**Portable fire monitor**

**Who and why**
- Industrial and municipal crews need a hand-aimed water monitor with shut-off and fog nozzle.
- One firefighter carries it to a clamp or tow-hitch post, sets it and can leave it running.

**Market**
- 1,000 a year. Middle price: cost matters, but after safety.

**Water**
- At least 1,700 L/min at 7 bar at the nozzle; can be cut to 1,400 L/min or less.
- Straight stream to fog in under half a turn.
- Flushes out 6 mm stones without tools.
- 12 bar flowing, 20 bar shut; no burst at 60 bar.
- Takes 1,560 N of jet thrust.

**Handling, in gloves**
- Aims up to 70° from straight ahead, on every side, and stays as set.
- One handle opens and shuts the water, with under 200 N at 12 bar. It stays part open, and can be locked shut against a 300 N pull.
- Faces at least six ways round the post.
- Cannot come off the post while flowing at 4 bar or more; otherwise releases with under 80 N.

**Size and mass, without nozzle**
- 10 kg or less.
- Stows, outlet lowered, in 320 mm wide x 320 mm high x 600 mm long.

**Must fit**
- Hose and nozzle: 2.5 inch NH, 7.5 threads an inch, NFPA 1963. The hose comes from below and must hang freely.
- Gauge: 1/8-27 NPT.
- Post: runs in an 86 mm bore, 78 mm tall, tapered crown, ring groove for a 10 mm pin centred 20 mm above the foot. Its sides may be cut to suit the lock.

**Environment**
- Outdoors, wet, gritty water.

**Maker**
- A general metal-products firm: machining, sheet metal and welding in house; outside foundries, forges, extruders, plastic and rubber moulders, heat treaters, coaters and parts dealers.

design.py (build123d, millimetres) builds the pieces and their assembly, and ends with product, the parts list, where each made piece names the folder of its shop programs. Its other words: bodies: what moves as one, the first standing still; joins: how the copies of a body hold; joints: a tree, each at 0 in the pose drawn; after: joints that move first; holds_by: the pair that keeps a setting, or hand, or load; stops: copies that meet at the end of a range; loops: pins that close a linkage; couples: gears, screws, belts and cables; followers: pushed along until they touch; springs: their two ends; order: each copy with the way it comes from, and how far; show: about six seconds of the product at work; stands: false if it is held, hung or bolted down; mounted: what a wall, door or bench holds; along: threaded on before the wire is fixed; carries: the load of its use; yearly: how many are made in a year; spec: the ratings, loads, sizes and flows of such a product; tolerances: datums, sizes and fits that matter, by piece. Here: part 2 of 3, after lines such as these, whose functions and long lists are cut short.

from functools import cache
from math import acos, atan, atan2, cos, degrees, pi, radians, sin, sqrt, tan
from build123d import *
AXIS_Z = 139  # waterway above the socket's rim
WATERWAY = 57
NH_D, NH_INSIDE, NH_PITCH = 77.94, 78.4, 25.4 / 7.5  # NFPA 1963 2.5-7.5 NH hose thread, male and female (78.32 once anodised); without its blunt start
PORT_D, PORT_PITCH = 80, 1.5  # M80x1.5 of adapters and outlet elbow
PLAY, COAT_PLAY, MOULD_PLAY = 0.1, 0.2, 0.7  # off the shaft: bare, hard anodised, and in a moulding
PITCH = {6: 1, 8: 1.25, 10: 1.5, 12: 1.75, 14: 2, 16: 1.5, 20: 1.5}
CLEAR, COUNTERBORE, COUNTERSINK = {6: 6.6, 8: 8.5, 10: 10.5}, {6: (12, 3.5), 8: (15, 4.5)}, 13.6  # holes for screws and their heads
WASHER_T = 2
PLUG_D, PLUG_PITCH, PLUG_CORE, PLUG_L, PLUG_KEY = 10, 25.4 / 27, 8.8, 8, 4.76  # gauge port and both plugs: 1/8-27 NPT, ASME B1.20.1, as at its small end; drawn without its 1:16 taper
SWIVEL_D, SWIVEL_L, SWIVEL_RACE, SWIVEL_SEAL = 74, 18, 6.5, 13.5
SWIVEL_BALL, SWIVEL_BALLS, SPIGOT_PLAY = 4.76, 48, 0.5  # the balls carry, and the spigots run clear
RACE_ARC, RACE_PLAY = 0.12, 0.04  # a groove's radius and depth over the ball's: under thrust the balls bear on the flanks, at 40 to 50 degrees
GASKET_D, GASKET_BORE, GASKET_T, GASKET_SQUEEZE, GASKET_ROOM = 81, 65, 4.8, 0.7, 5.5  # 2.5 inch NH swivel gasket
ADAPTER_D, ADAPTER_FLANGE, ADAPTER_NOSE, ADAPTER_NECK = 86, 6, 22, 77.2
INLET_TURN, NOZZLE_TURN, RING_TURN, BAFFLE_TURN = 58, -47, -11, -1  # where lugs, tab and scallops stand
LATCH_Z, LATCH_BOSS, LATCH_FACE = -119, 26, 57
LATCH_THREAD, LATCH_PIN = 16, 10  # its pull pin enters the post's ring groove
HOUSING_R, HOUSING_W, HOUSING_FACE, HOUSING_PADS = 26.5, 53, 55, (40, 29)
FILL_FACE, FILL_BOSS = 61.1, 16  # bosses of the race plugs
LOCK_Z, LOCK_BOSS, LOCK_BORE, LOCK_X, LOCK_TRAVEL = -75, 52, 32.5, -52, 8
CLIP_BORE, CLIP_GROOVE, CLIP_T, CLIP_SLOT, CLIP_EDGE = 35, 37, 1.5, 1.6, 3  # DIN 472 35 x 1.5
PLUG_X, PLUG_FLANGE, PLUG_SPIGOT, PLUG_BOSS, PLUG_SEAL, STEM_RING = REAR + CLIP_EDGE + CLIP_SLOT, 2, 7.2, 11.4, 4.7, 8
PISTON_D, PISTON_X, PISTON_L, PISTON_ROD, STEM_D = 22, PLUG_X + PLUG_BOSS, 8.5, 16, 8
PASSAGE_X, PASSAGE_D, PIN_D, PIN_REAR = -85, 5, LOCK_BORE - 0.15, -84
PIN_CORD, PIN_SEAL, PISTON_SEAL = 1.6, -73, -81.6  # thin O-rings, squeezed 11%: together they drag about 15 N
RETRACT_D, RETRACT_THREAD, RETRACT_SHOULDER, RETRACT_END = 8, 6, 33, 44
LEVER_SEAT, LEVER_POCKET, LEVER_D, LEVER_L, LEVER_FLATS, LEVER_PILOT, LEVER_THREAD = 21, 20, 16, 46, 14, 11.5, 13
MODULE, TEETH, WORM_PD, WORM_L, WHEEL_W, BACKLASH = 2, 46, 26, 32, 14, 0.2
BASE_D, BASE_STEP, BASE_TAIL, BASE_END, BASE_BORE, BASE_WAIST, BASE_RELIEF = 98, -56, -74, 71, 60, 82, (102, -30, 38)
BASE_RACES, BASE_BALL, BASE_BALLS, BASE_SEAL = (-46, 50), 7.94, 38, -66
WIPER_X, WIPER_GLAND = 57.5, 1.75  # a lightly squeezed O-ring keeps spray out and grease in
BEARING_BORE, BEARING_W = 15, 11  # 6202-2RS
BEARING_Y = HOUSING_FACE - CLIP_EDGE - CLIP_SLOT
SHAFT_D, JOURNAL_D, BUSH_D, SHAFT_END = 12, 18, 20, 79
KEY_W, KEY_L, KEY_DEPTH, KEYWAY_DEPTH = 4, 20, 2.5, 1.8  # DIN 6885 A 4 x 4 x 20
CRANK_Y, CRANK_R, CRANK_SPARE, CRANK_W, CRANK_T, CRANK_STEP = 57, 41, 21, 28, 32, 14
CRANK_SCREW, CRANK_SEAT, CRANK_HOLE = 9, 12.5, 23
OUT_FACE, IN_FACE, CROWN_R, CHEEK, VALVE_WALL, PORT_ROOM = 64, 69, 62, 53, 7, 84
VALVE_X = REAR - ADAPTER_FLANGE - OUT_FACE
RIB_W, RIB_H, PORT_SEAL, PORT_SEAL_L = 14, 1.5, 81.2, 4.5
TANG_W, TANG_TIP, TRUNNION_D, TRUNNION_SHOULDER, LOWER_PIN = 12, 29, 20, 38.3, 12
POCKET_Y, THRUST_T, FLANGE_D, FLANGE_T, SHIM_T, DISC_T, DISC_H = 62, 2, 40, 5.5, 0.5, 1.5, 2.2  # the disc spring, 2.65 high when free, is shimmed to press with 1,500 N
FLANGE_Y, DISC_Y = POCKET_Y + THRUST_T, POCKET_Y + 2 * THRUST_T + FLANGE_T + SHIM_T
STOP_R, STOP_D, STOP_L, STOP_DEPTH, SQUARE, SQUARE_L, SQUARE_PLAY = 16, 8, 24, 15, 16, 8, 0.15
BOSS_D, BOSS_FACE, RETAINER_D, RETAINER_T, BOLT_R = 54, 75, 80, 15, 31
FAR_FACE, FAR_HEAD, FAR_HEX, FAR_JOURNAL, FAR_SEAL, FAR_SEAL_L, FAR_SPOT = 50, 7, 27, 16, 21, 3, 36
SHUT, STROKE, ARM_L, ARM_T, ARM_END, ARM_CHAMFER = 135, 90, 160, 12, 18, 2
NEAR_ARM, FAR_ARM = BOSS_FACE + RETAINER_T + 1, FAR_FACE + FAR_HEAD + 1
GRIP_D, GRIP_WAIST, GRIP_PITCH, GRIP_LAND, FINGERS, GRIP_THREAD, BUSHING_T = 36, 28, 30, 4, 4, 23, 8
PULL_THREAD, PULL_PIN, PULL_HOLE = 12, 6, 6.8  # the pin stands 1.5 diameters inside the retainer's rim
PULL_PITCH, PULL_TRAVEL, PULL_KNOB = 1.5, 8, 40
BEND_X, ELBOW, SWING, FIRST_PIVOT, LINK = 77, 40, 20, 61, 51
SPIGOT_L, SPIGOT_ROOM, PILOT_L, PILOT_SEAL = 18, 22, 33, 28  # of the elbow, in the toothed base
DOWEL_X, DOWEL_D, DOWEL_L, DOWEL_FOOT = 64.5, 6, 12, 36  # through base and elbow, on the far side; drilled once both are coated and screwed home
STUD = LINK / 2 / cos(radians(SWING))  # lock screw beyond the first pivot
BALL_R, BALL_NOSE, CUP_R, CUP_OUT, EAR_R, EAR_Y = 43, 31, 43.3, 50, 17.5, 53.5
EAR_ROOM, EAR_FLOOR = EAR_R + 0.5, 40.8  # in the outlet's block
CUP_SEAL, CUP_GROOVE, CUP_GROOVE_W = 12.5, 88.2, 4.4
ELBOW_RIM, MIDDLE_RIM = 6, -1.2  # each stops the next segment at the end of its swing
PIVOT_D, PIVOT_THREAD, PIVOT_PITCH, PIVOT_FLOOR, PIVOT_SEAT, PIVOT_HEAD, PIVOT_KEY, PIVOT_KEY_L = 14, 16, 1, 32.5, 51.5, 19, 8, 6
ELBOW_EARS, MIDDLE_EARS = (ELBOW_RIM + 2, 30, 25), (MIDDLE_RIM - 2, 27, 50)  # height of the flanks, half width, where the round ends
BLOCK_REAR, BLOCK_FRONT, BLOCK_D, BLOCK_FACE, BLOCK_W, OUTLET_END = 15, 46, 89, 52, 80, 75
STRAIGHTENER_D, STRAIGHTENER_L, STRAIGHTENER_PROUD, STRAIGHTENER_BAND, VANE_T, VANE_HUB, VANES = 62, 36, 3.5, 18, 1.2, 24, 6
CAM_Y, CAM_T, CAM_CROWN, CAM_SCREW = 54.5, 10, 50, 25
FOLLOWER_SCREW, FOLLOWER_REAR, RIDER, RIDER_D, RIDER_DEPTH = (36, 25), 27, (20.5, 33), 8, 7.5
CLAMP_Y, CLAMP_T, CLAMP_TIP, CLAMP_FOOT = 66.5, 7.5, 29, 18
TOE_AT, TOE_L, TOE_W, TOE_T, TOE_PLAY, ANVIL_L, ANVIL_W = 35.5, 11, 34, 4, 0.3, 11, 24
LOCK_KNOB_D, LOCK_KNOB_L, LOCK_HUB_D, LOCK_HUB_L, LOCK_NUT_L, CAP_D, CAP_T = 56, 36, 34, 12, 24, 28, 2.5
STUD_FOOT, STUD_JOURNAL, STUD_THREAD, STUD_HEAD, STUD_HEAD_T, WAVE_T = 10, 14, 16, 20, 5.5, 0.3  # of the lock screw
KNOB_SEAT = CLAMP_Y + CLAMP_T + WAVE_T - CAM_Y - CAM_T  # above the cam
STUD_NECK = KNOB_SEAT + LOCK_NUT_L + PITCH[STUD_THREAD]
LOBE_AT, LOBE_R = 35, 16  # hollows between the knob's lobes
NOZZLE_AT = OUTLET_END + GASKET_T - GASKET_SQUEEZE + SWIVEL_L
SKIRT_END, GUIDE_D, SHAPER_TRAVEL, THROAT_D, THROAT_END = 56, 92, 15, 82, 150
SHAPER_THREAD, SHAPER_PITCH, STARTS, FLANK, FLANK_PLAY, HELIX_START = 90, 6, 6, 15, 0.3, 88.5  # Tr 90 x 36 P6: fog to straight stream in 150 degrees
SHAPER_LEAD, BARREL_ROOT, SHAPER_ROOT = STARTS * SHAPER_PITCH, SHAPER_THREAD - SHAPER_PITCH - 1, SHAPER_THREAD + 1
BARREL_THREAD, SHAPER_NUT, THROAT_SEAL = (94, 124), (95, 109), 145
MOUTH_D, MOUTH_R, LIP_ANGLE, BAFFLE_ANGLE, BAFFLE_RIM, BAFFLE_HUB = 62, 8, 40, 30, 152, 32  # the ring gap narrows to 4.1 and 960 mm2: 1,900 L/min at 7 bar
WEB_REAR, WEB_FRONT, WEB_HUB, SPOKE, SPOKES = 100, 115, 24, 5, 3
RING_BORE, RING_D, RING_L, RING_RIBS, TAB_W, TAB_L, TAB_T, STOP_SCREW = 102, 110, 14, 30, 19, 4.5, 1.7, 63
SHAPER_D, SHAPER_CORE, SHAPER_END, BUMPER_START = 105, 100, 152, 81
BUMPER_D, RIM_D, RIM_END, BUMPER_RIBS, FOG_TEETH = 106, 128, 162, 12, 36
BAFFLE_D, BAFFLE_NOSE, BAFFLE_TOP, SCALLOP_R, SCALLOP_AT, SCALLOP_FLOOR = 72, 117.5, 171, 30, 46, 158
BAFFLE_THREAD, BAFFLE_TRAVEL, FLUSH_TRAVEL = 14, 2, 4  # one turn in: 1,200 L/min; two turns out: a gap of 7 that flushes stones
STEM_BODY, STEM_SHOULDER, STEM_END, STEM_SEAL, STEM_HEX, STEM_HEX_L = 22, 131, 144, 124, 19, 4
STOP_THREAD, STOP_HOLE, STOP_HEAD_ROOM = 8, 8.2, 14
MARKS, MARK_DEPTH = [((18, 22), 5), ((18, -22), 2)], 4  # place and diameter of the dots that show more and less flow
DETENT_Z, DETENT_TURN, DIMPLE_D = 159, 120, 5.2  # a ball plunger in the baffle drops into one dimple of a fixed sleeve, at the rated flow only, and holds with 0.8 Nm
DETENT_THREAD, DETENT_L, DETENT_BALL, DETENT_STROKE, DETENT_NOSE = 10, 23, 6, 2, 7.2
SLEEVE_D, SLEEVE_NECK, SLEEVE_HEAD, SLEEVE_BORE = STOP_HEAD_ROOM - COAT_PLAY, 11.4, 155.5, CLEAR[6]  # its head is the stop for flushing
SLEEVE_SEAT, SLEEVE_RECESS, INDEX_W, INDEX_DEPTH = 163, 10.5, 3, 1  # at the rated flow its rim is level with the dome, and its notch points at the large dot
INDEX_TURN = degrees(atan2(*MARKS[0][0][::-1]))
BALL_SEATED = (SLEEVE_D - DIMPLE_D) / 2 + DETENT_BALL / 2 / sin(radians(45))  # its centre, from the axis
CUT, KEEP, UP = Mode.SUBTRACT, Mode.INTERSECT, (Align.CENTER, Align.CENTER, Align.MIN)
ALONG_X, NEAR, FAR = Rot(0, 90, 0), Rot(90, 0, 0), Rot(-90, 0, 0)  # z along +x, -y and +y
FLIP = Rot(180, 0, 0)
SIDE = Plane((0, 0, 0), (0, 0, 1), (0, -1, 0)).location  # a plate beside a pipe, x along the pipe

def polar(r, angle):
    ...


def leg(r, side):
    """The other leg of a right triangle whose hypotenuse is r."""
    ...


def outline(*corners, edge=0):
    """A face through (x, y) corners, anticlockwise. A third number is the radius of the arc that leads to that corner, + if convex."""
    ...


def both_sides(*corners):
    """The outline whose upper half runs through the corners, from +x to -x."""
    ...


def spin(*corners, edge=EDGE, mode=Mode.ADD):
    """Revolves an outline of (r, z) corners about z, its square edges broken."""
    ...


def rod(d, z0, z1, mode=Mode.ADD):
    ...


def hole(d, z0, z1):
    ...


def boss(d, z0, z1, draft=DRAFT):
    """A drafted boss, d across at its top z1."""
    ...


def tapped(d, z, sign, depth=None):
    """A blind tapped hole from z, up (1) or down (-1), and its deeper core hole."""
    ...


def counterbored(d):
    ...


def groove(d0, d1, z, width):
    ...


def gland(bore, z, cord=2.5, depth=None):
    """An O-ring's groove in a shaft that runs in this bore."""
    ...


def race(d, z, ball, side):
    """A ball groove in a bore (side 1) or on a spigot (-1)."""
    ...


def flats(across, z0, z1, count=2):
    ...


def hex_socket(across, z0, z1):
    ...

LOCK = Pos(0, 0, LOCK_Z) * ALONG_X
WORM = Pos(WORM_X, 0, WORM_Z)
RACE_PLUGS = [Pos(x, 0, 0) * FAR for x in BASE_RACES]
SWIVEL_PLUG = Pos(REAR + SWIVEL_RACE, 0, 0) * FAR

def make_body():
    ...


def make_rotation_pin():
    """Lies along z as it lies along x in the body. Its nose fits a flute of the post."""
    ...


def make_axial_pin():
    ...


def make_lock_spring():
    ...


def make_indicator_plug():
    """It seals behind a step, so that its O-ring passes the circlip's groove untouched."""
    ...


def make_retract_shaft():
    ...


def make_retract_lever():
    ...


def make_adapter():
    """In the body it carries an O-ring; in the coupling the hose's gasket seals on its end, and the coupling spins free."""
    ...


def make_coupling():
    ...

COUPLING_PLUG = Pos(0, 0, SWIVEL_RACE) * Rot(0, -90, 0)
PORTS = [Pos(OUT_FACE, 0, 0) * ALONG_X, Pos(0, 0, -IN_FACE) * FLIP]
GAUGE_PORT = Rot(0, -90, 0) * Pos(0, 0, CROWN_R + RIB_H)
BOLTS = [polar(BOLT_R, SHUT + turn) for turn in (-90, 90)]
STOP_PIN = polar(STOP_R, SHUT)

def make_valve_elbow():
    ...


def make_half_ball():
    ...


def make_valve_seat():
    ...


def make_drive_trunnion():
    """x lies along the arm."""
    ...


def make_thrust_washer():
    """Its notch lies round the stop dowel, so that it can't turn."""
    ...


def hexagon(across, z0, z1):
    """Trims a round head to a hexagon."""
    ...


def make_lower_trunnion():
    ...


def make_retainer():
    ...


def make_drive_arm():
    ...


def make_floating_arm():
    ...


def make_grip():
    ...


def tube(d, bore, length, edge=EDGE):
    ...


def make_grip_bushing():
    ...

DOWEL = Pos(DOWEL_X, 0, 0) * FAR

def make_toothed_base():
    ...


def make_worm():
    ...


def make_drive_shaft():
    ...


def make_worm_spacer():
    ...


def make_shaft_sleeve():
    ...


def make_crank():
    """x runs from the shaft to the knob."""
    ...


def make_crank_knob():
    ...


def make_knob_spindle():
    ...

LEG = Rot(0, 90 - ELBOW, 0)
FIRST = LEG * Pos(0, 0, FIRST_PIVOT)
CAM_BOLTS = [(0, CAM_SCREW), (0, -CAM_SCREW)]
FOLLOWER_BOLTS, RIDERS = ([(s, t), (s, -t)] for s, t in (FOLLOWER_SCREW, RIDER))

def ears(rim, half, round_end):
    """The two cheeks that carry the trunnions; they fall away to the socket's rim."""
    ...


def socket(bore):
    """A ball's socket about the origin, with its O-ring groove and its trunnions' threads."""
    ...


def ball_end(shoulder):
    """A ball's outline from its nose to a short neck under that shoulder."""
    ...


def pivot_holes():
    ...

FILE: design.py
@cache
def elbow_room():
    with BuildPart() as room:
        with BuildLine(Plane.XZ) as path:
            FilletPolyline((-55, 0), (0, 0), polar(FIRST_PIVOT, ELBOW), radius=BASE_BORE / 2 + 6)
        with BuildSketch(Plane.YZ.offset(-55)):
            Circle(BASE_BORE / 2)
        sweep(path=path.line)
    return room.part

@cache
def elbow_shell():
    face, stub, neck, pilot = BASE_END - BEND_X, 47, 45, (SWIVEL_D - COAT_PLAY) / 2
    with BuildPart() as elbow:
        with Locations(LEG):
            rod(2 * neck, -60, 0)
        with Locations(ALONG_X):
            rod(2 * stub, face, 60, KEEP)
        with Locations(LEG):
            spin((0, 0), (neck, 0), (neck, 15), (41, 24), (41, 31), (CUP_OUT, 43), (CUP_OUT, FIRST_PIVOT + ELBOW_RIM - 2), (CUP_OUT - 2, FIRST_PIVOT + ELBOW_RIM),
                 (0, FIRST_PIVOT + ELBOW_RIM))
        split(bisect_by=Plane.YZ.offset(face))
        with Locations(ALONG_X):
            spin((0, face - PILOT_L), (pilot - 0.5, face - PILOT_L), (pilot, face - PILOT_L + 1), (pilot, face - SPIGOT_L), (PORT_D / 2 - 1, face - SPIGOT_L),
                 (PORT_D / 2, face - SPIGOT_L + 1), (PORT_D / 2, face), (stub + 1, face), (stub + 1, face + 2), (neck - 8, face + 7), (0, face + 7), edge=0)
        with Locations(FIRST):
            ears(*ELBOW_EARS)
            with Locations(SIDE), Locations(*CAM_BOLTS):
                boss(16, 25, CAM_Y, 4)
    return elbow.part


def make_outlet_elbow():
    with BuildPart() as elbow:
        add(elbow_shell())
        add(elbow_room(), mode=CUT)
        with Locations(ALONG_X):
            groove(ADAPTER_NECK, PORT_D + 1, BASE_END - BEND_X - 1.5, 3)
            gland(SWIVEL_D, BASE_END - BEND_X - PILOT_SEAL)
        with Locations(Pos(-BEND_X, 0, 0) * DOWEL):
            hole(DOWEL_D, DOWEL_FOOT, PORT_D)
        with Locations(FIRST):
            socket(BASE_BORE)
            with Locations(SIDE), Locations(*CAM_BOLTS):
                hole(8, 25, CAM_Y)
    return elbow.part


SHOULDER = [tuple(Vector(r, ELBOW_RIM + 0.05).rotate(Axis.Z, SWING))[:2] for r in (CUP_R - 0.5, CUP_OUT)]  # lies on the elbow's rim at the end of the swing


def middle_blank():
    z, rim = SHOULDER[0][1], LINK + MIDDLE_RIM
    with BuildPart() as middle:
        spin(*ball_end(z), SHOULDER[1], (CUP_OUT - 0.5, z + 8), (CUP_OUT - 0.5, rim - 5), (CUP_OUT - 2, rim), (0, rim), edge=0)
    return middle.part


def make_middle_segment():
    with BuildPart() as middle:
        add(middle_blank())
        with Locations((0, 0, LINK)):
            ears(*MIDDLE_EARS)
            socket(WATERWAY)
        hole(WATERWAY, -BALL_R, LINK)
        pivot_holes()
    return middle.part


def outlet_block():
    r = BLOCK_D / 2
    with BuildPart() as block:
        with BuildSketch(Plane.XY.offset(BLOCK_REAR)):
            x, y = polar(r, -5)
            add(outline((-BLOCK_W / 2, -BLOCK_FACE), (BLOCK_W / 2, -BLOCK_FACE), (x, y), (0, r, r), (-x, y, r)))
        extrude(amount=BLOCK_FRONT - BLOCK_REAR)
        chamfer(block.faces().sort_by(Axis.Z)[-1].edges().sort_by(Axis.Y)[1:], 4)
    return block.part


def make_outlet_segment():
    m, seat = NH_D / 2, OUTLET_END + STRAIGHTENER_PROUD - STRAIGHTENER_L
    with BuildPart() as outlet:
        spin(*ball_end(BLOCK_REAR), (m - 2.5, BLOCK_FRONT), (m - 2.5, BLOCK_FRONT + 8), (m, BLOCK_FRONT + 10.5),
             (m, OUTLET_END - 2.5), (m - 2.5, OUTLET_END), (0, OUTLET_END), edge=0)
        add(outlet_block())
        with Locations(SIDE), Locations((BLOCK_REAR, 0, BLOCK_FACE)):  # the anvil behind the cam
            Box(ANVIL_L, ANVIL_W, CAM_Y - PLAY - BLOCK_FACE, align=(Align.MIN, Align.CENTER, Align.MIN))
        with Locations(NEAR, FAR):
            groove(2 * EAR_ROOM - 8, 2 * EAR_ROOM, (EAR_FLOOR + CAM_Y) / 2, CAM_Y - EAR_FLOOR)
        hole(WATERWAY, -BALL_R, OUTLET_END)
        hole(STRAIGHTENER_D, seat, OUTLET_END)
        pivot_holes()
        with Locations(SIDE):
            with Locations(*FOLLOWER_BOLTS):
                tapped(8, BLOCK_FACE, -1)
            with Locations(*RIDERS):
                hole(RIDER_D, BLOCK_FACE - RIDER_DEPTH, BLOCK_FACE)
    return outlet.part


def pivot_trunnion_blank():
    m, pin, head = PIVOT_THREAD / 2, (PIVOT_D - PLAY) / 2, PIVOT_HEAD / 2
    tip, ear, top = PIVOT_FLOOR + 1 - PIVOT_SEAT, BALL_R - PIVOT_SEAT, EAR_Y - PIVOT_SEAT
    with BuildPart() as trunnion:
        spin((0, tip), (pin, tip), (pin, ear), (m - 0.7, ear), (m, ear + 0.7), (m, 0), (head, 0), (head, top), (0, top))
        groove(PIVOT_THREAD - 1.4, PIVOT_THREAD + 1, -0.8, 1.6)
        hole(PIVOT_KEY, top - PIVOT_KEY_L - 1, top)
    return trunnion.part


def make_pivot_trunnion():
    with BuildPart() as trunnion:
        add(pivot_trunnion_blank())
        hex_socket(PIVOT_KEY + PLAY, EAR_Y - PIVOT_SEAT - PIVOT_KEY_L, EAR_Y - PIVOT_SEAT)
    return trunnion.part


def pad_centre(sweep_angle):
    """Where the leading pad stands, from the lock screw, with the outlet swept this far."""
    reach = STUD * sin(radians(sweep_angle)) / LINK
    behind = LINK * leg(1, reach) - STUD * cos(radians(sweep_angle))
    return Vector(behind + RIDER[0], RIDER[1]).rotate(Axis.Z, sweep_angle)


def cam_flank(sweep_angle):
    """Where that pad meets the cam."""
    inward = (pad_centre(sweep_angle + 1) - pad_centre(sweep_angle - 1)).normalized().rotate(Axis.Z, 90)
    return tuple(pad_centre(sweep_angle) + inward * (RIDER_D / 2 + 2 * PLAY))[:2]


def make_cam():
    """x runs along the elbow's leg, from the lock screw. The leading pad rides its flank all the way, and in mid sweep both do."""
    with BuildPart() as cam:
        with BuildSketch() as plate:
            add(both_sides((CAM_CROWN, 0), (*cam_flank(-8), 64), (*cam_flank(17), 64), (*cam_flank(43), 73), (9, 27), (-22, 35), (-STUD - 9, 34), (-STUD - 16, 0, 86)))
            fillet([v for v in plate.vertices() if 0 < v.X < 10], 9)
            fillet([v for v in plate.vertices() if v.X < -20 and abs(v.Y) > 30], 4)
        extrude(amount=CAM_T)
        hole(STUD_FOOT, 0, CAM_T)
        with Locations((-STUD, 0)), Locations(*CAM_BOLTS):
            hole(CLEAR[8], 0, CAM_T)
    return cam.part

def toe_pocket():
    with BuildSketch() as pocket, Locations((TOE_AT, 0)):
        RectangleRounded(TOE_L + 2 * TOE_PLAY, TOE_W + 2 * TOE_PLAY, 3.3)
    return pocket.face()


def make_follower():
    t, (s, across), notch = CAM_Y + CAM_T - BLOCK_FACE, RIDER, CLAMP_FOOT / 2 + TOE_PLAY
    r = RIDER_D / 2 + PLAY
    with BuildPart() as follower:
        extrude(both_sides((BLOCK_FRONT, 0), (BLOCK_FRONT, 26), (38, 35, 9), (s + 2, BLOCK_W / 2 + 1), (s - 2, BLOCK_W / 2 - 0.5, 4), (s - 2, across + leg(r, 2)),
                           (s + 3, across - leg(r, 3), -r), (FOLLOWER_REAR, 25), (FOLLOWER_REAR, notch), (CLAMP_TIP, notch), (CLAMP_TIP + notch, 0, -notch)), t)
        extrude(toe_pocket(), TOE_T + TOE_PLAY, mode=CUT)
        with Locations((0, 0, t)), Locations(*FOLLOWER_BOLTS):
            counterbored(8)
    return follower.part


def make_cam_pad():
    return tube(RIDER_D + 0.1, 0, CAM_Y + CAM_T - BLOCK_FACE + RIDER_DEPTH)


def clamp_lever_casting():
    """x runs along the outlet, from its pivot; z starts on the outlet's face.
    The knob presses its eye, its toe lifts against the follower, and its jaw pinches the cam on the outlet's anvil."""
    low, jaw, tip, eye = CLAMP_Y - BLOCK_FACE, CAM_Y + CAM_T - BLOCK_FACE, CLAMP_FOOT / 2, 14
    nose = (CLAMP_TIP + tip, 0), (CLAMP_TIP, tip, tip)
    with BuildPart() as lever:
        extrude(Pos(0, 0, low) * both_sides(*nose, (CLAMP_TIP - 3, tip), (10, eye - 1), (-STUD, eye), (-STUD - eye, 0, eye)), CLAMP_T)
        chamfer(lever.faces().sort_by(Axis.Z)[-1].edges(), 1.5)
        for rear, z in (EAR_ROOM, jaw), (FOLLOWER_REAR, TOE_PLAY):  # jaw and post
            extrude(Pos(0, 0, z) * both_sides(*nose, (rear, tip), (rear, 0)), low - z)
        with BuildSketch(Plane.XY.offset(TOE_PLAY)), Locations((TOE_AT, 0)):
            RectangleRounded(TOE_L, TOE_W, 3)
        extrude(amount=TOE_T)
    return lever.part


def make_clamp_lever():
    with BuildPart() as lever:
        add(clamp_lever_casting())
        with BuildSketch(), Locations((-LINK / 2 - 0.2, 0)):
            SlotCenterToCenter(2 * STUD - LINK + 1, STUD_JOURNAL + PLAY)
        extrude(amount=CLAMP_Y, mode=CUT)
    return lever.part


def lock_screw_blank():
    """Its shoulder is tightened on the cam, the lever's slot rides on its journal, and its head stops the knob."""
    foot, journal, m, head, start, top = STUD_FOOT / 2, STUD_JOURNAL / 2, STUD_THREAD / 2, STUD_HEAD / 2, KNOB_SEAT + 2.5, STUD_NECK + STUD_HEAD_T
    with BuildPart() as screw:
        spin((0, -CAM_T), (foot - 1, -CAM_T), (foot, 1 - CAM_T), (foot, 0), (journal, 0), (journal, start), (m, start + 1), (m, STUD_NECK), (head, STUD_NECK), (head, top), (0, top), edge=0.2)
        groove(7.9, STUD_FOOT + 1, -1.2, 2.4)
        groove(13.8, STUD_THREAD + 1, STUD_NECK - 1.5, 3)
        hole(PIVOT_KEY, top - PIVOT_KEY_L - 1, top)
    return screw.part


def make_lock_screw():
    with BuildPart() as screw:
        add(lock_screw_blank())
        hex_socket(PIVOT_KEY + PLAY, STUD_NECK + STUD_HEAD_T - PIVOT_KEY_L, STUD_NECK + STUD_HEAD_T)
    return screw.part


def lock_knob_blank():
    r, hub, top, recess = LOCK_KNOB_D / 2, LOCK_HUB_D / 2, LOCK_KNOB_L, STUD_HEAD / 2 + 1
    with BuildPart() as knob:
        spin((0, 0), (12, 0), (hub - 1, 0.5), (hub, 1.5), (hub, LOCK_HUB_L), (r - 3, LOCK_HUB_L), (r, LOCK_HUB_L + 3), (r, top - 10), (hub + 1, top), (CAP_D / 2, top),
             (CAP_D / 2, top - CAP_T - 0.5), (recess, top - CAP_T - 0.5), (recess, LOCK_NUT_L), (0, LOCK_NUT_L))
        hole(STUD_THREAD, 0, top)
    return knob.part


def make_lock_knob():
    with BuildPart() as knob:
        add(lock_knob_blank())
        with PolarLocations(LOBE_AT, 4, 45):
            hole(2 * LOBE_R, 0, LOCK_KNOB_L)
    return knob.part


def make_knob_cap():
    return tube(CAP_D - COAT_PLAY, 0, CAP_T)


def straightener_blank():
    r = STRAIGHTENER_D / 2
    with BuildPart() as blank:
        spin((0, 0), (r - 0.35, 0), (r + 0.05, 1.2), (r + 0.05, STRAIGHTENER_BAND), (r - 0.3, STRAIGHTENER_BAND), (r - 0.6, STRAIGHTENER_L), (0, STRAIGHTENER_L), edge=0)
    return blank.part


def make_straightener():
    r = STRAIGHTENER_D / 2
    with BuildPart() as grid:
        add(straightener_blank())
        with BuildSketch(Plane.XY.offset(STRAIGHTENER_L)) as cells:
            Circle(r - 2)
            Circle(VANE_HUB / 2, mode=CUT)
            with PolarLocations(r / 2, VANES):
                Rectangle(r, VANE_T, mode=CUT)
            fillet(cells.vertices(), 1)
            Circle(VANE_HUB / 2 - VANE_T)
        extrude(amount=-STRAIGHTENER_L, taper=0.6, mode=CUT)
    return grid.part


# ---- Nozzle


def thread_gap(d, side):
    """The width of the shaper thread's groove at this diameter, on the barrel (side -1) or in the shaper (1)."""
    return (SHAPER_PITCH + FLANK_PLAY) / 2 - side * (d - SHAPER_THREAD + SHAPER_PITCH / 2) * tan(radians(FLANK))


def shaper_thread(root, side, z0, z1):
    """Cuts all starts; the first begins on +x at z0."""
    out = root - side * (SHAPER_PITCH + 2)
    section = Plane.XZ * outline(*[(d / 2, end * thread_gap(d, side) / 2) for d, end in ((root, -1), (out, -1), (out, 1), (root, 1))])
    turn = Solid.sweep(section, Edge.make_helix(SHAPER_LEAD, z1 - z0, root / 2), is_frenet=True)
    for k in range(STARTS):
        add(Pos(0, 0, z0) * Rot(0, 0, 360 * k / STARTS) * turn, mode=CUT)


def barrel_blank():
    bore, spigot, guide, m, throat = WATERWAY / 2, (SWIVEL_D - SPIGOT_PLAY) / 2, (GUIDE_D - COAT_PLAY) / 2, SHAPER_THREAD / 2, (THROAT_D - COAT_PLAY) / 2
    (start, end), lip, mouth = BARREL_THREAD, THROAT_D / 2 - 1, MOUTH_D / 2
    corner, blend = THROAT_END - (lip - mouth) * tan(radians(LIP_ANGLE)), MOUTH_R * tan(radians(45 - LIP_ANGLE / 2))
    out, rise = polar(blend, LIP_ANGLE)
    with BuildPart() as barrel:
        spin((bore, -SWIVEL_L), (spigot, -SWIVEL_L), (spigot, 0.3), (39, 0.3), (39, 21.5), (44.5, 21.5), (44.5, 27), (43, 27), (43, 29), (RING_BORE / 2 + 1, SKIRT_END - 2),
             (RING_BORE / 2 + 1, SKIRT_END), (guide, SKIRT_END), (guide, start - 9), (throat, start - 9), (throat, start - 3.5), (m, start), (m, end - 4), (throat, end),
             (throat, THROAT_END), (lip, THROAT_END), (mouth + out, corner + rise), (mouth, corner - blend, MOUTH_R), (mouth, WEB_FRONT),
             (0, WEB_FRONT), (0, WEB_REAR), (bore, WEB_REAR))
        race(SWIVEL_D, -SWIVEL_RACE, SWIVEL_BALL, -1)
        groove(THROAT_D, GUIDE_D + 1, STOP_SCREW + SHAPER_TRAVEL / 2, SHAPER_TRAVEL + STOP_THREAD)
        gland(THROAT_D, THROAT_SEAL)
        hole(12, WEB_REAR, WEB_FRONT)
    return barrel.part


def make_nozzle_barrel():
    with BuildPart() as barrel:
        add(barrel_blank())
        with BuildSketch(Plane.XY.offset(WEB_REAR)) as windows:
            Circle(WATERWAY / 2 - 0.5)
            Circle(WEB_HUB / 2, mode=CUT)
            with PolarLocations(WATERWAY / 4, SPOKES):
                Rectangle(WATERWAY / 2, SPOKE, mode=CUT)
            fillet(windows.vertices(), 5.5)
        extrude(amount=WEB_FRONT - WEB_REAR, mode=CUT)
        shaper_thread(BARREL_ROOT, -1, HELIX_START, BARREL_THREAD[1] + 2)
    return barrel.part


STOP_AT = Pos(0, 0, STOP_SCREW) * Rot(0, -90, 0)


def shaper_outside():
    ring, r, under = (RING_BORE - MOULD_PLAY) / 2, SHAPER_D / 2, SHAPER_CORE / 2
    return (ring, SKIRT_END), (ring, SKIRT_END + RING_L), (r, SKIRT_END + RING_L), (r, BUMPER_START), (under, BUMPER_START), (under, SHAPER_END - 4), (under - 4, SHAPER_END)


def shaper_blank():
    guide, m, throat, (start, end), relief = GUIDE_D / 2, (SHAPER_THREAD - SHAPER_PITCH) / 2, THROAT_D / 2, SHAPER_NUT, BARREL_THREAD[1] + 1
    with BuildPart() as shaper:
        spin((guide, SKIRT_END), *shaper_outside(), (throat + 3.5, SHAPER_END), (throat, THROAT_END), (throat, relief + 2), (throat + 1, relief), (guide, relief),
             (guide, end), (m, end), (m, start), (guide, start), edge=0)
    return shaper.part


def make_shaper():
    with BuildPart() as shaper:
        add(shaper_blank())
        shaper_thread(SHAPER_ROOT, 1, HELIX_START + SHAPER_PITCH / 2, SHAPER_NUT[1] + 4)
        with Locations(STOP_AT):
            hole(STOP_THREAD, 0, RING_D)
    return shaper.part


def bumper_form():
    """The bumper's outside, as if it were solid."""
    r, rim, lip = BUMPER_D / 2, RIM_D / 2, SHAPER_CORE / 2 - 4
    with BuildPart() as tooth:
        extrude(Plane.XZ * outline((lip + 2, SHAPER_END - 1), (rim - 2, RIM_END - 2), (rim - 2.5, RIM_END + 4), (rim - 7, RIM_END + 4), (lip + 2.5, SHAPER_END + 5)), 2.2, both=True)
        fillet(tooth.edges().filter_by(lambda e: e.bounding_box().max.Z > RIM_END - 1.5 or e.center().Z > SHAPER_END + 1 and e.center().X < lip + 4), 1.4)
    with BuildPart() as bumper:
        spin((0, BUMPER_START), (r - 0.5, BUMPER_START), (r + 1, RIM_END - 29), (rim - 0.3, RIM_END - 15, 20), (rim, RIM_END), (rim - 4, RIM_END), (lip - 1, SHAPER_END + 1),
             (lip - 1.2, SHAPER_END), (0, SHAPER_END), edge=0)
        with PolarLocations(r - 2.5, BUMPER_RIBS, 14), Locations(Pos(0, 0, BUMPER_START + 10) * Rot(0, 2, 0)):
            spin((0, -8.5), (8.5, 0, 8.5), (8.5, 56), (0, 56), edge=0)
        with PolarLocations(0, FOG_TEETH):
            add(tooth.part)
    return bumper.part


def make_bumper():
    with BuildPart() as bumper:
        add(bumper_form())
        spin((0, SKIRT_END), *shaper_outside(), (0, SHAPER_END), mode=CUT)
    return bumper.part


def ring_moulding():
    bore, r, lean, half = RING_BORE / 2, RING_D / 2, RING_L * tan(radians(0.7)), degrees((TAB_W - TAB_T) / RING_D)
    with BuildPart() as ring:
        spin((bore, 0), (r - 1, 0), (r - 1 - lean, RING_L), (bore + lean, RING_L), edge=0)
        with BuildSketch(), PolarLocations(r - 1, RING_RIBS):
            RectangleRounded(3, 6, 1.2)
        extrude(amount=RING_L, taper=0.7)
        with BuildSketch():
            SlotArc(Edge.make_circle(r - 1 - TAB_T / 2, start_angle=-half, end_angle=half), TAB_T, rotation=RING_TURN)
        extrude(amount=-TAB_L, taper=1)
    return ring.part


def make_ribbed_ring():
    with BuildPart() as ring:
        add(ring_moulding())
        with Locations(Pos(0, 0, -SKIRT_END) * STOP_AT):
            hole(STOP_HOLE, 0, RING_D)
    return ring.part


DETENT = Rot(0, 0, DETENT_TURN) * Pos(0, 0, DETENT_Z) * ALONG_X


def baffle_blank():
    r, hub, nose, floor, head = BAFFLE_D / 2, BAFFLE_HUB / 2, STEM_BODY / 2, STEM_SHOULDER + BAFFLE_TRAVEL, SLEEVE_HEAD - FLUSH_TRAVEL
    with BuildPart() as baffle:
        spin((nose + 0.6, BAFFLE_NOSE), (hub - 2, BAFFLE_NOSE), (hub, BAFFLE_NOSE + 4), (hub, BAFFLE_RIM - (r - hub) * tan(radians(BAFFLE_ANGLE))), (r, BAFFLE_RIM), (r, BAFFLE_TOP - 6),
             (r - 2, BAFFLE_TOP - 3.5, 2.5), (0, BAFFLE_TOP, 170), (0, floor), (nose, floor), (nose, BAFFLE_NOSE + 1))
        tapped(BAFFLE_THREAD, floor, 1)
        hole(STOP_HEAD_ROOM, head, BAFFLE_TOP)
    return baffle.part


def make_baffle():
    with BuildPart() as baffle:
        add(baffle_blank())
        with PolarLocations(SCALLOP_AT, 2):
            hole(2 * SCALLOP_R, SCALLOP_FLOOR, BAFFLE_TOP)
        for place, d in MARKS:
            with Locations(place):
                hole(d, BAFFLE_TOP - MARK_DEPTH, BAFFLE_TOP)
        with Locations(DETENT):
            hole(DETENT_THREAD, 0, BAFFLE_D)
    return baffle.part


def sleeve_blank():
    r, neck, recess = SLEEVE_D / 2, SLEEVE_NECK / 2, SLEEVE_RECESS / 2
    with BuildPart() as sleeve:
        spin((0, STEM_END), (neck, STEM_END), (neck, SLEEVE_HEAD), (r, SLEEVE_HEAD), (r, BAFFLE_TOP), (0, BAFFLE_TOP), edge=0.2)
        hole(SLEEVE_BORE, STEM_END, BAFFLE_TOP)
        spin((0, SLEEVE_SEAT), (recess - 0.5, SLEEVE_SEAT), (recess, SLEEVE_SEAT + 0.5, 0.5), (recess, BAFFLE_TOP), (0, BAFFLE_TOP), mode=CUT)
    return sleeve.part


def make_detent_sleeve():
    """Its dimple lies on +x. It is clamped on the stem with the ball in the dimple and the ring gap gauged, so no thread needs timing."""
    with BuildPart() as sleeve:
        add(sleeve_blank())
        with Locations(Pos(SLEEVE_D / 2, 0, DETENT_Z) * ALONG_X * FLIP):
            Cone(DIMPLE_D / 2, 0, DIMPLE_D / 2, align=UP, mode=CUT)
        with Locations(Pos(0, 0, BAFFLE_TOP) * Rot(0, 0, INDEX_TURN - DETENT_TURN)):
            Box(SLEEVE_D, INDEX_W, INDEX_DEPTH, align=(Align.MIN, Align.CENTER, Align.MAX), mode=CUT)
    return sleeve.part


def stem_blank():
    r, m = (STEM_BODY - PLAY) / 2, BAFFLE_THREAD / 2
    with BuildPart() as stem:
        spin((0, WEB_REAR), (5, WEB_REAR), (6, WEB_REAR + 1), (6, WEB_FRONT), (r, WEB_FRONT), (r, STEM_SHOULDER), (m, STEM_SHOULDER), (m, STEM_END - 1.3), (m - 1.3, STEM_END), (0, STEM_END))
        groove(9.6, 13, WEB_FRONT - 1.5, 3)
        groove(11.2, BAFFLE_THREAD + 1, STEM_SHOULDER + 1.5, 3)
        gland(STEM_BODY, STEM_SEAL)
        tapped(6, STEM_END, -1)
    return stem.part


def make_baffle_stem():
    """A deep socket reaches its hexagon from the nozzle's mouth."""
    with BuildPart() as stem:
        add(stem_blank())
        flats(STEM_HEX, STEM_SHOULDER - STEM_HEX_L, STEM_SHOULDER, 6)
    return stem.part


# ---- Bought parts


@cache
def button_screw(d, length):
    head, high, across = {6: (10.5, 3.3, 4), 8: (14, 4.4, 5), 10: (17.5, 5.5, 6)}[d]
    with BuildPart() as screw:
        spin((0, -length), (d / 2, -length), (d / 2, 0), (head / 2, 0), (head / 2, 0.15 * high), (0.2 * head, high, 0.55 * head), (0, high), edge=0)
        hex_socket(across, 0.4 * high, high)
    return screw.part


def make_flat_screw():
    with BuildPart() as screw:
        spin((0, -25), (3, -25), (3, -3.72), (6.72, 0), (0, 0), edge=0)
        hex_socket(4, -2.6, 0)
    return screw.part


@cache
def set_screw(d, length, across):
    with BuildPart() as screw:
        spin((0, -length), (d / 2, -length), (d / 2, 0), (0, 0), edge=0.6)
        hex_socket(across, -0.39 * length, 0)
    return screw.part


def make_cap_screw():
    with BuildPart() as screw:
        spin((0, -30), (3, -30), (3, 0), (5, 0), (5, 6), (0, 6))
        hex_socket(5, 2.7, 6)
    return screw.part


def make_detent_body():
    with BuildPart() as body:
        add(tube(DETENT_THREAD, 0, DETENT_L, 0.8))
        hex_socket(5, DETENT_L - 4, DETENT_L)
        hole(DETENT_BALL - 0.1, 0, 1)  # rolled in, keeps the ball
        hole(DETENT_BALL + 0.1, 0.35, 14)  # room for the spring
    return body.part


@cache
def o_ring(bore, cord):
    with BuildPart() as ring:
        Torus((bore + cord) / 2, cord / 2)
    return ring.part


@cache
def ball(d):
    with BuildPart() as bead:
        Sphere(d / 2)
    return bead.part


@cache
def bush(bore, length, flange):
    with BuildPart() as sleeve:
        spin((bore / 2, 1 - length), (bore / 2 + 1, 1 - length), (bore / 2 + 1, 0), (flange / 2, 0), (flange / 2, 1), (bore / 2, 1), edge=0.2)
    return sleeve.part


def make_circlip():
    with BuildPart() as ring:
        with BuildSketch():
            Circle(CLIP_GROOVE / 2)
            with Locations((0, -0.7)):
                Circle(CLIP_GROOVE / 2 - 2.7, mode=CUT)
            with Locations((-6, -14.5), (6, -14.5)):
                Circle(2.7)
                Circle(1.25, mode=CUT)
            Rectangle(6.8, CLIP_GROOVE, align=(Align.CENTER, Align.MAX), mode=CUT)
        extrude(amount=CLIP_T)
    return ring.part


def make_disc_spring():
    with BuildPart() as disc:
        spin((10.2, 0), (20, DISC_H - DISC_T), (20, DISC_H), (10.2, DISC_T), edge=0)
    return disc.part


def make_key():
    with BuildPart() as key:
        with BuildSketch():
            SlotOverall(KEY_L, KEY_W)
        extrude(amount=KEY_W)
    return key.part


def make_pull_pin_body(d, pin):
    with BuildPart() as body:
        spin((0, -ARM_T), (d / 2, -ARM_T), (d / 2, 0), (10.5, 0), (10.5, 6), (9, 7), (0, 7), edge=0.6)
        hexagon(19, 0, 7)
        hole(pin + 0.06, -ARM_T, 7)
    return body.part


def make_pull_pin_plunger(pin):
    r, tip = PULL_KNOB / 2, -ARM_T - PULL_TRAVEL
    with BuildPart() as plunger:
        spin((0, tip), (0.35 * pin, tip), (pin / 2, tip + 0.15 * pin), (pin / 2, 7.3), (9.5, 7.3), (9.5, 15), (14.5, 20, -5), (r - 1, 20), (r - 1, 22.5, 1.3), (0, 24.5, 90))
    return plunger.part


def balls(d, count, size):
    """A full race, from the filling hole on +x."""
    return [place * ball(size) for place in PolarLocations(d / 2, count).local_locations]


# ---- Where things stand in the product

BODY = Pos(0, 0, AXIS_Z)
VALVE = BODY * Pos(VALVE_X, 0, 0)
HANDLE = VALVE * NEAR * Rot(0, 0, SHUT)
GRIP = HANDLE * Pos(ARM_L, 0, 0)
INLET = VALVE * PORTS[1] * Pos(0, 0, ADAPTER_FLANGE) * Rot(0, 0, INLET_TURN)
SHAFT = BODY * WORM * NEAR * Rot(0, 0, -90)
CRANKS = [SHAFT * Pos(0, 0, CRANK_Y), SHAFT * Rot(0, 180, 0) * Pos(0, 0, CRANK_Y)]
KNOBS = [crank * Pos(CRANK_R, 0, CRANK_T) for crank in CRANKS]
BEND = BODY * Pos(BEND_X, 0, 0)
PIVOT_1 = BEND * FIRST
MIDDLE = PIVOT_1 * Rot(0, -SWING, 0)
PIVOT_2 = MIDDLE * Pos(0, 0, LINK)

OUTLET = PIVOT_2 * Rot(0, -SWING, 0)
CAM = PIVOT_1 * SIDE * Pos(STUD, 0, CAM_Y)
LOCK_KNOB = CAM * Pos(0, 0, CAM_T + KNOB_SEAT)
FOLLOWER = OUTLET * SIDE * Pos(0, 0, BLOCK_FACE)
NOZZLE = OUTLET * Pos(0, 0, NOZZLE_AT) * Rot(0, 0, NOZZLE_TURN)
NOZZLE_COUPLING = NOZZLE * FLIP
BAFFLE = NOZZLE * Rot(0, 0, BAFFLE_TURN)
PULL_PINS = [BODY * Pos(0, 0, LATCH_Z) * NEAR * Pos(0, 0, LATCH_FACE), HANDLE * Pos(BOLT_R, 0, NEAR_ARM + ARM_T)]
RETRACT = BODY * Pos(LOCK_X, 0, LOCK_Z)
ADAPTERS = [VALVE * port for port in PORTS]
SMALL_FILLS = [BODY * SWIVEL_PLUG, INLET * COUPLING_PLUG, NOZZLE_COUPLING * COUPLING_PLUG]
LARGE_FILLS = [BODY * plug for plug in RACE_PLUGS]
TO_RACE = Plane((0, 0, 0), (0, 0, 1), (1, 0, 0)).location  # from a filling hole to its race


def up(z):
    return Pos(0, 0, z)


def down(z):
    return Pos(0, 0, z) * FLIP


if __name__ == "__main__":
    adapter, coupling, crank, knob, spindle = make_adapter(), make_coupling(), make_crank(), make_crank_knob(), make_knob_spindle()
    lever, bushing, trunnion, pad, circlip = make_retract_lever(), make_grip_bushing(), make_pivot_trunnion(), make_cam_pad(), make_circlip()
    washer, gasket = tube(20, 10.5, WASHER_T, 0), tube(GASKET_D, GASKET_BORE, GASKET_T, 0)
    small_race, large_race = balls(SWIVEL_D, SWIVEL_BALLS, SWIVEL_BALL), balls(BASE_D, BASE_BALLS, BASE_BALL)
    lock, base, thrust_washer = BODY * LOCK, BODY * ALONG_X, make_thrust_washer()
    assembly = Compound(children=[
        BODY * make_body(),  # Body-1
        lock * make_rotation_pin(),  # Rotation pin-1
        lock * make_axial_pin(),  # Axial pin-1
        lock * up(PISTON_X + PISTON_L) * make_lock_spring(),  # Lock spring-1
        lock * up(PLUG_X) * make_indicator_plug(),  # Indicator plug-1
        lock * up(PLUG_X - CLIP_T) * circlip,  # Circlip-1
        RETRACT * NEAR * make_retract_shaft(),  # Retract shaft-1
        *[RETRACT * side * up(RETRACT_SHOULDER - LEVER_PILOT) * lever for side in (NEAR, FAR)],  # Retract lever
        PULL_PINS[0] * make_pull_pin_body(LATCH_THREAD, LATCH_PIN),  # Socket pull pin body-1
        PULL_PINS[0] * make_pull_pin_plunger(LATCH_PIN),  # Socket pull pin-1
        PULL_PINS[1] * make_pull_pin_body(PULL_THREAD, PULL_PIN),  # Pull pin body-1
        PULL_PINS[1] * make_pull_pin_plunger(PULL_PIN),  # Pull pin-1
        BODY * Pos(PASSAGE_X, 0, LOCK_Z) * down(-LOCK_BOSS / 2) * set_screw(PLUG_D, PLUG_L, PLUG_KEY),  # Port plug-1
        VALVE * GAUGE_PORT * set_screw(PLUG_D, PLUG_L, PLUG_KEY),  # Port plug-2
        VALVE * make_valve_elbow(),  # Valve elbow-1
        *[place * adapter for place in ADAPTERS],  # Adapter
        *[place * coupling for place in (INLET, NOZZLE_COUPLING)],  # Coupling
        *[place * up(SWIVEL_L) * gasket for place in (INLET, NOZZLE_COUPLING)],  # Gasket
        VALVE * ALONG_X * make_half_ball(),  # Half-ball-1
        VALVE * ALONG_X * make_valve_seat(),  # Valve seat-1
        HANDLE * make_drive_trunnion(),  # Drive trunnion-1
        VALVE * FAR * up(FAR_FACE) * make_lower_trunnion(),  # Lower trunnion-1
        VALVE * NEAR * Pos(*STOP_PIN, POCKET_Y - STOP_DEPTH) * tube(STOP_D, 0, STOP_L),  # Stop dowel-1
        *[HANDLE * up(y) * thrust_washer for y in (POCKET_Y, FLANGE_Y + FLANGE_T)],  # Thrust washer
        HANDLE * up(DISC_Y - SHIM_T) * tube(28, 20, SHIM_T, 0),  # Shim-1
        HANDLE * up(DISC_Y) * make_disc_spring(),  # Disc spring-1
        VALVE * NEAR * up(BOSS_FACE) * make_retainer(),  # Retainer-1
        VALVE * NEAR * Pos(*BOLTS[0], BOSS_FACE + RETAINER_T - COUNTERBORE[6][1]) * button_screw(6, 25),  # Retainer screw-1
        VALVE * NEAR * Pos(*BOLTS[1], BOSS_FACE + RETAINER_T - 0.1) * make_flat_screw(),  # Flat screw-1
        HANDLE * up(NEAR_ARM) * make_drive_arm(),  # Drive arm-1
        HANDLE * down(-FAR_ARM) * make_floating_arm(),  # Floating arm-1
        HANDLE * up(-FAR_ARM) * bush(FAR_JOURNAL, 12, 24),  # Arm bush-1
        HANDLE * down(-FAR_ARM - ARM_T - 0.3) * washer,  # Washer-1
        HANDLE * up(NEAR_ARM + ARM_T) * button_screw(10, 20),  # Hub screw-1
        HANDLE * down(-FAR_ARM - ARM_T - 0.3 - WASHER_T) * button_screw(10, 16),  # Arm screw-1
        GRIP * up(BUSHING_T - FAR_ARM) * make_grip(),  # Grip-1
        *[GRIP * place * bushing for place in (down(NEAR_ARM), up(-FAR_ARM))],  # Grip bushing
        *[GRIP * place * button_screw(10, 40) for place in (up(NEAR_ARM + ARM_T), down(-FAR_ARM - ARM_T))],  # Grip screw
        base * make_toothed_base(),  # Toothed base-1
        SHAFT * make_worm(),  # Worm-1
        SHAFT * make_drive_shaft(),  # Drive shaft-1
        SHAFT * ALONG_X * up(SHAFT_D / 2 - KEY_DEPTH) * make_key(),  # Key-1
        SHAFT * up(WORM_L / 2) * make_worm_spacer(),  # Worm spacer-1
        SHAFT * down(-WORM_L / 2) * make_shaft_sleeve(),  # Shaft sleeve-1
        SHAFT * down(BEARING_Y) * tube(21.4, BEARING_BORE, BEARING_W, 0),  # Bearing inner ring-1
        SHAFT * down(BEARING_Y) * tube(CLIP_BORE, 21.5, BEARING_W, 0.3),  # Bearing outer ring-1
        SHAFT * up(BEARING_Y) * circlip,  # Circlip-2
        SHAFT * down(-HOUSING_FACE) * bush(JOURNAL_D, 17, 26),  # Shaft bush-1
        *[place * crank for place in CRANKS],  # Crank
        *[place * up(CRANK_SCREW) * side * up(CRANK_SEAT) * button_screw(6, 12) for place in CRANKS for side in (NEAR, FAR)],  # Crank screw
        *[place * up(0.3) * knob for place in KNOBS],  # Crank knob
        *[place * spindle for place in KNOBS],  # Knob spindle
        *[place * down(CRANK_STEP - CRANK_T) * washer for place in KNOBS],  # Washer
        *[place * down(CRANK_STEP - CRANK_T - WASHER_T) * button_screw(10, 35) for place in KNOBS],  # Spindle screw
        BEND * make_outlet_elbow(),  # Outlet elbow-1
        BODY * DOWEL * up(DOWEL_FOOT) * tube(DOWEL_D, 0, DOWEL_L, 0.6),  # Elbow dowel-1
        MIDDLE * make_middle_segment(),  # Middle segment-1
        OUTLET * make_outlet_segment(),  # Outlet segment-1
        *[place * side * up(PIVOT_SEAT) * trunnion for place in (PIVOT_1, PIVOT_2) for side in (NEAR, FAR)],  # Pivot trunnion
        CAM * make_cam(),  # Cam-1
        *[CAM * Pos(-STUD, t, CAM_T) * button_screw(8, 20) for _, t in CAM_BOLTS],  # Cam screw
        *[FOLLOWER * Pos(s, t, CAM_Y + CAM_T - BLOCK_FACE - COUNTERBORE[8][1]) * button_screw(8, 20) for s, t in FOLLOWER_BOLTS],  # Cam screw
        FOLLOWER * make_follower(),  # Follower-1
        *[FOLLOWER * Pos(s, t, -RIDER_DEPTH) * pad for s, t in RIDERS],  # Cam pad
        FOLLOWER * make_clamp_lever(),  # Clamp lever-1
        LOCK_KNOB * Rot(0, 0, -ELBOW) * make_lock_knob(),  # Lock knob-1
        CAM * up(CAM_T) * make_lock_screw(),  # Lock screw-1
        LOCK_KNOB * up(-WAVE_T) * tube(24, 16.5, WAVE_T, 0),  # Wave washer-1
        LOCK_KNOB * up(LOCK_KNOB_L - CAP_T - 0.5) * make_knob_cap(),  # Knob cap-1
        OUTLET * up(OUTLET_END + STRAIGHTENER_PROUD - STRAIGHTENER_L) * make_straightener(),  # Straightener-1
        NOZZLE * make_nozzle_barrel(),  # Nozzle barrel-1
        NOZZLE * make_shaper(),  # Shaper-1
        NOZZLE * make_bumper(),  # Bumper-1
        NOZZLE * up(SKIRT_END) * make_ribbed_ring(),  # Ribbed ring-1
        BAFFLE * make_baffle(),  # Baffle-1
        NOZZLE * make_baffle_stem(),  # Baffle stem-1
        BAFFLE * Rot(0, 0, DETENT_TURN) * make_detent_sleeve(),  # Detent sleeve-1
        NOZZLE * up(SLEEVE_SEAT) * make_cap_screw(),  # Baffle screw-1
        BAFFLE * DETENT * up(DETENT_NOSE) * make_detent_body(),  # Detent body-1
        BAFFLE * DETENT * up(BALL_SEATED) * ball(DETENT_BALL),  # Detent ball-1
        NOZZLE * STOP_AT * up(RING_D / 2 - 1) * set_screw(STOP_THREAD, 12, 4),  # Shaper screw-1
        *[fill * up(SWIVEL_D / 2 + SWIVEL_BALL / 2 + RACE_PLAY + 5) * set_screw(6, 5, 3) for fill in SMALL_FILLS],  # Swivel plug
        *[fill * up(FILL_FACE) * set_screw(10, 8, 5) for fill in LARGE_FILLS],  # Race plug
        *[fill * TO_RACE * bead for fill in SMALL_FILLS for bead in small_race],  # Swivel ball
        *[LARGE_FILLS[0] * TO_RACE * bead for bead in large_race],  # Race ball
        *[LARGE_FILLS[1] * TO_RACE * bead for bead in large_race],  # Plastic ball
        *[place * up(-2) * o_ring(77, 2.5) for place in ADAPTERS],  # Port O-ring
        *[place * o_ring(70, 2.5) for place in (ADAPTERS[0] * up(ADAPTER_FLANGE + SWIVEL_SEAL), base * up(BASE_SEAL), base * up(BASE_END - PILOT_SEAL))],  # Swivel O-ring
        base * up(WIPER_X) * o_ring(94.5, 2),  # Wiper O-ring-1
        *[place * up(-CUP_SEAL) * o_ring(82, 3.5) for place in (PIVOT_1, PIVOT_2)],  # Ball O-ring
        HANDLE * up(CHEEK - 3) * o_ring(16, 2.5),  # Trunnion O-ring-1
        VALVE * FAR * up(FAR_FACE - FAR_SEAL_L / 2) * o_ring(17.5, 2),  # Lower O-ring-1
        lock * up(PIN_SEAL) * o_ring(32.1, PIN_CORD),  # Pin O-ring-1
        lock * up(PISTON_SEAL) * o_ring(19.1, PIN_CORD),  # Piston O-ring-1
        lock * up(PLUG_X + PLUG_SEAL) * o_ring(29, 2),  # Plug O-ring-1
        lock * up(PLUG_X + STEM_RING) * o_ring(7.5, 2),  # Stem O-ring-1
        NOZZLE * up(STEM_SEAL) * o_ring(17.5, 2.5),  # Baffle O-ring-1
        NOZZLE * up(THROAT_SEAL) * o_ring(77.5, 2.5),  # Shaper O-ring-1
    ])


def point(place, z=0):
    return list((place * up(z)).position)


def way(place, sign=1):
    return list(Plane(place).z_dir * sign)


def copies(name, first, last):
    return [f"{name}-{k}" for k in range(first, last + 1)]


def put(names, direction=None, travel=40, **more):
    return {"put": names.split(", "), **({"from": direction, "travel": travel} if direction else {}), **more}


def group(name, *steps):
    return {"group": name, "steps": list(steps)}


def fill_race(name, number, count, fill, plug):
    """Each ball drops through the filling hole and rolls round to its place, the farthest first; then the plug."""
    turns = sorted((((180 - 360 * k / count) % 360 - 180, k) for k in range(count)), key=lambda turn: -abs(turn[0]))
    return [put(f"{name}-{number * count + k + 1}", way(fill), 30, **({"turn": {"at": point(fill), "axis": way(fill * TO_RACE), "angle": angle}} if k else {}))
            for angle, k in turns] + [put(plug, way(fill), 30)]


def thread(male, d, pitch, z0, z1, place=Pos()):
    return {"male": male, "d": d, "pitch": pitch, "from": point(place, z0), "to": point(place, z1)}


def made(name, material, finish, *threads, **more):
    return {name: {"folder": name.lower().replace(" ", "_").replace("-", "_"), "material": material, "finish": finish, **({"threads": list(threads)} if threads else {}), **more}}


def stainless(name, *threads, **more):
    return {"bought": name, "material": "stainless steel 304", "finish": "stainless steel", **({"threads": list(threads)} if threads else {}), **more}


def nitrile(size):
    return {"bought": f"ORING {size}", "material": "rubber NBR", "finish": "black rubber"}


CAST, BLUE = "aluminium A356", "#1f4fa3 paint"  # A356-T6, hard anodised all over and powder coated outside; the temper stands with the casting step
BAR, GREY = "aluminium 6061-T6", "#55585c anodised aluminium"
STEEL, BRIGHT = "stainless steel 303", "stainless steel"
ACETAL, BLACK = "acetal (POM)", "black plastic"
X, Y, Z = [1, 0, 0], [0, 1, 0], [0, 0, 1]
BACK, FRONTWARD, DOWN = [-1, 0, 0], [0, -1, 0], [0, 0, -1]
JET, UPSTREAM, ARM_AXIS = way(OUTLET), way(OUTLET, -1), point(VALVE)
STRAIGHT_STREAM = 360 * SHAPER_TRAVEL / SHAPER_LEAD
LEAST_FLOW, FLUSH = (360 * travel / PITCH[BAFFLE_THREAD] for travel in (-BAFFLE_TRAVEL, FLUSH_TRAVEL))
LATCH_UNIT = "stainless index plunger M16x1.5, short thread 12, pin 10, travel 8, mushroom knob 40"
PULL_UNIT = "stainless index plunger M12x1.5, short thread 12, pin 6, travel 8, mushroom knob 40"
BEARING_UNIT = "stainless deep groove ball bearing 6202-2RS, 15 x 35 x 11, greased, with a nitrile lip seal on each side"

DETENT_UNIT = "ball plunger M10 x 23, socket, stainless, heavy spring, 57 to 104 N"
THREADLOCKED = {  # the compound also seals the port plugs; the adapters go in greased, at 100 Nm on their slots, so that the seat can be changed
    "Body-1": ["Port plug-1", "Socket pull pin body-1", "Swivel plug-1", *copies("Race plug", 1, 2)], "Retract shaft-1": copies("Retract lever", 1, 2),
    "Valve elbow-1": ["Port plug-2", "Lower trunnion-1", "Retainer screw-1", "Flat screw-1"], "Coupling-1": ["Swivel plug-2"],
    "Drive trunnion-1": ["Hub screw-1"], "Lower trunnion-1": ["Arm screw-1"], "Drive arm-1": ["Pull pin body-1"], "Grip-1": copies("Grip screw", 1, 2),
    "Drive shaft-1": copies("Crank screw", 1, 4), "Knob spindle-1": ["Spindle screw-1"], "Knob spindle-2": ["Spindle screw-2"], "Toothed base-1": ["Outlet elbow-1"],
    "Outlet elbow-1": [*copies("Pivot trunnion", 1, 2), *copies("Cam screw", 1, 2)], "Middle segment-1": copies("Pivot trunnion", 3, 4),
    "Outlet segment-1": copies("Cam screw", 3, 4), "Cam-1": ["Lock screw-1"], "Coupling-2": ["Swivel plug-3"],
    "Nozzle barrel-1": ["Baffle stem-1"], "Baffle stem-1": ["Baffle screw-1"], "Baffle-1": ["Detent body-1"], "Shaper-1": ["Shaper screw-1"]}

product = {
    "name": "Portable firefighting water monitor with fog nozzle",
    "yearly": 1000,
    "stands": False,
    "mounted": ["Body-1"],  # on the post of a clamp
    "pieces": {
        **made("Body", CAST, BLUE),
        **made("Valve elbow", CAST, BLUE, *[thread(False, PORT_D, PORT_PITCH, -PORT_SEAL_L, -ADAPTER_NOSE, port) for port in PORTS],
               thread(False, TRUNNION_D, PITCH[20], TRUNNION_SHOULDER + 1, FAR_FACE - FAR_SEAL_L, FAR)),
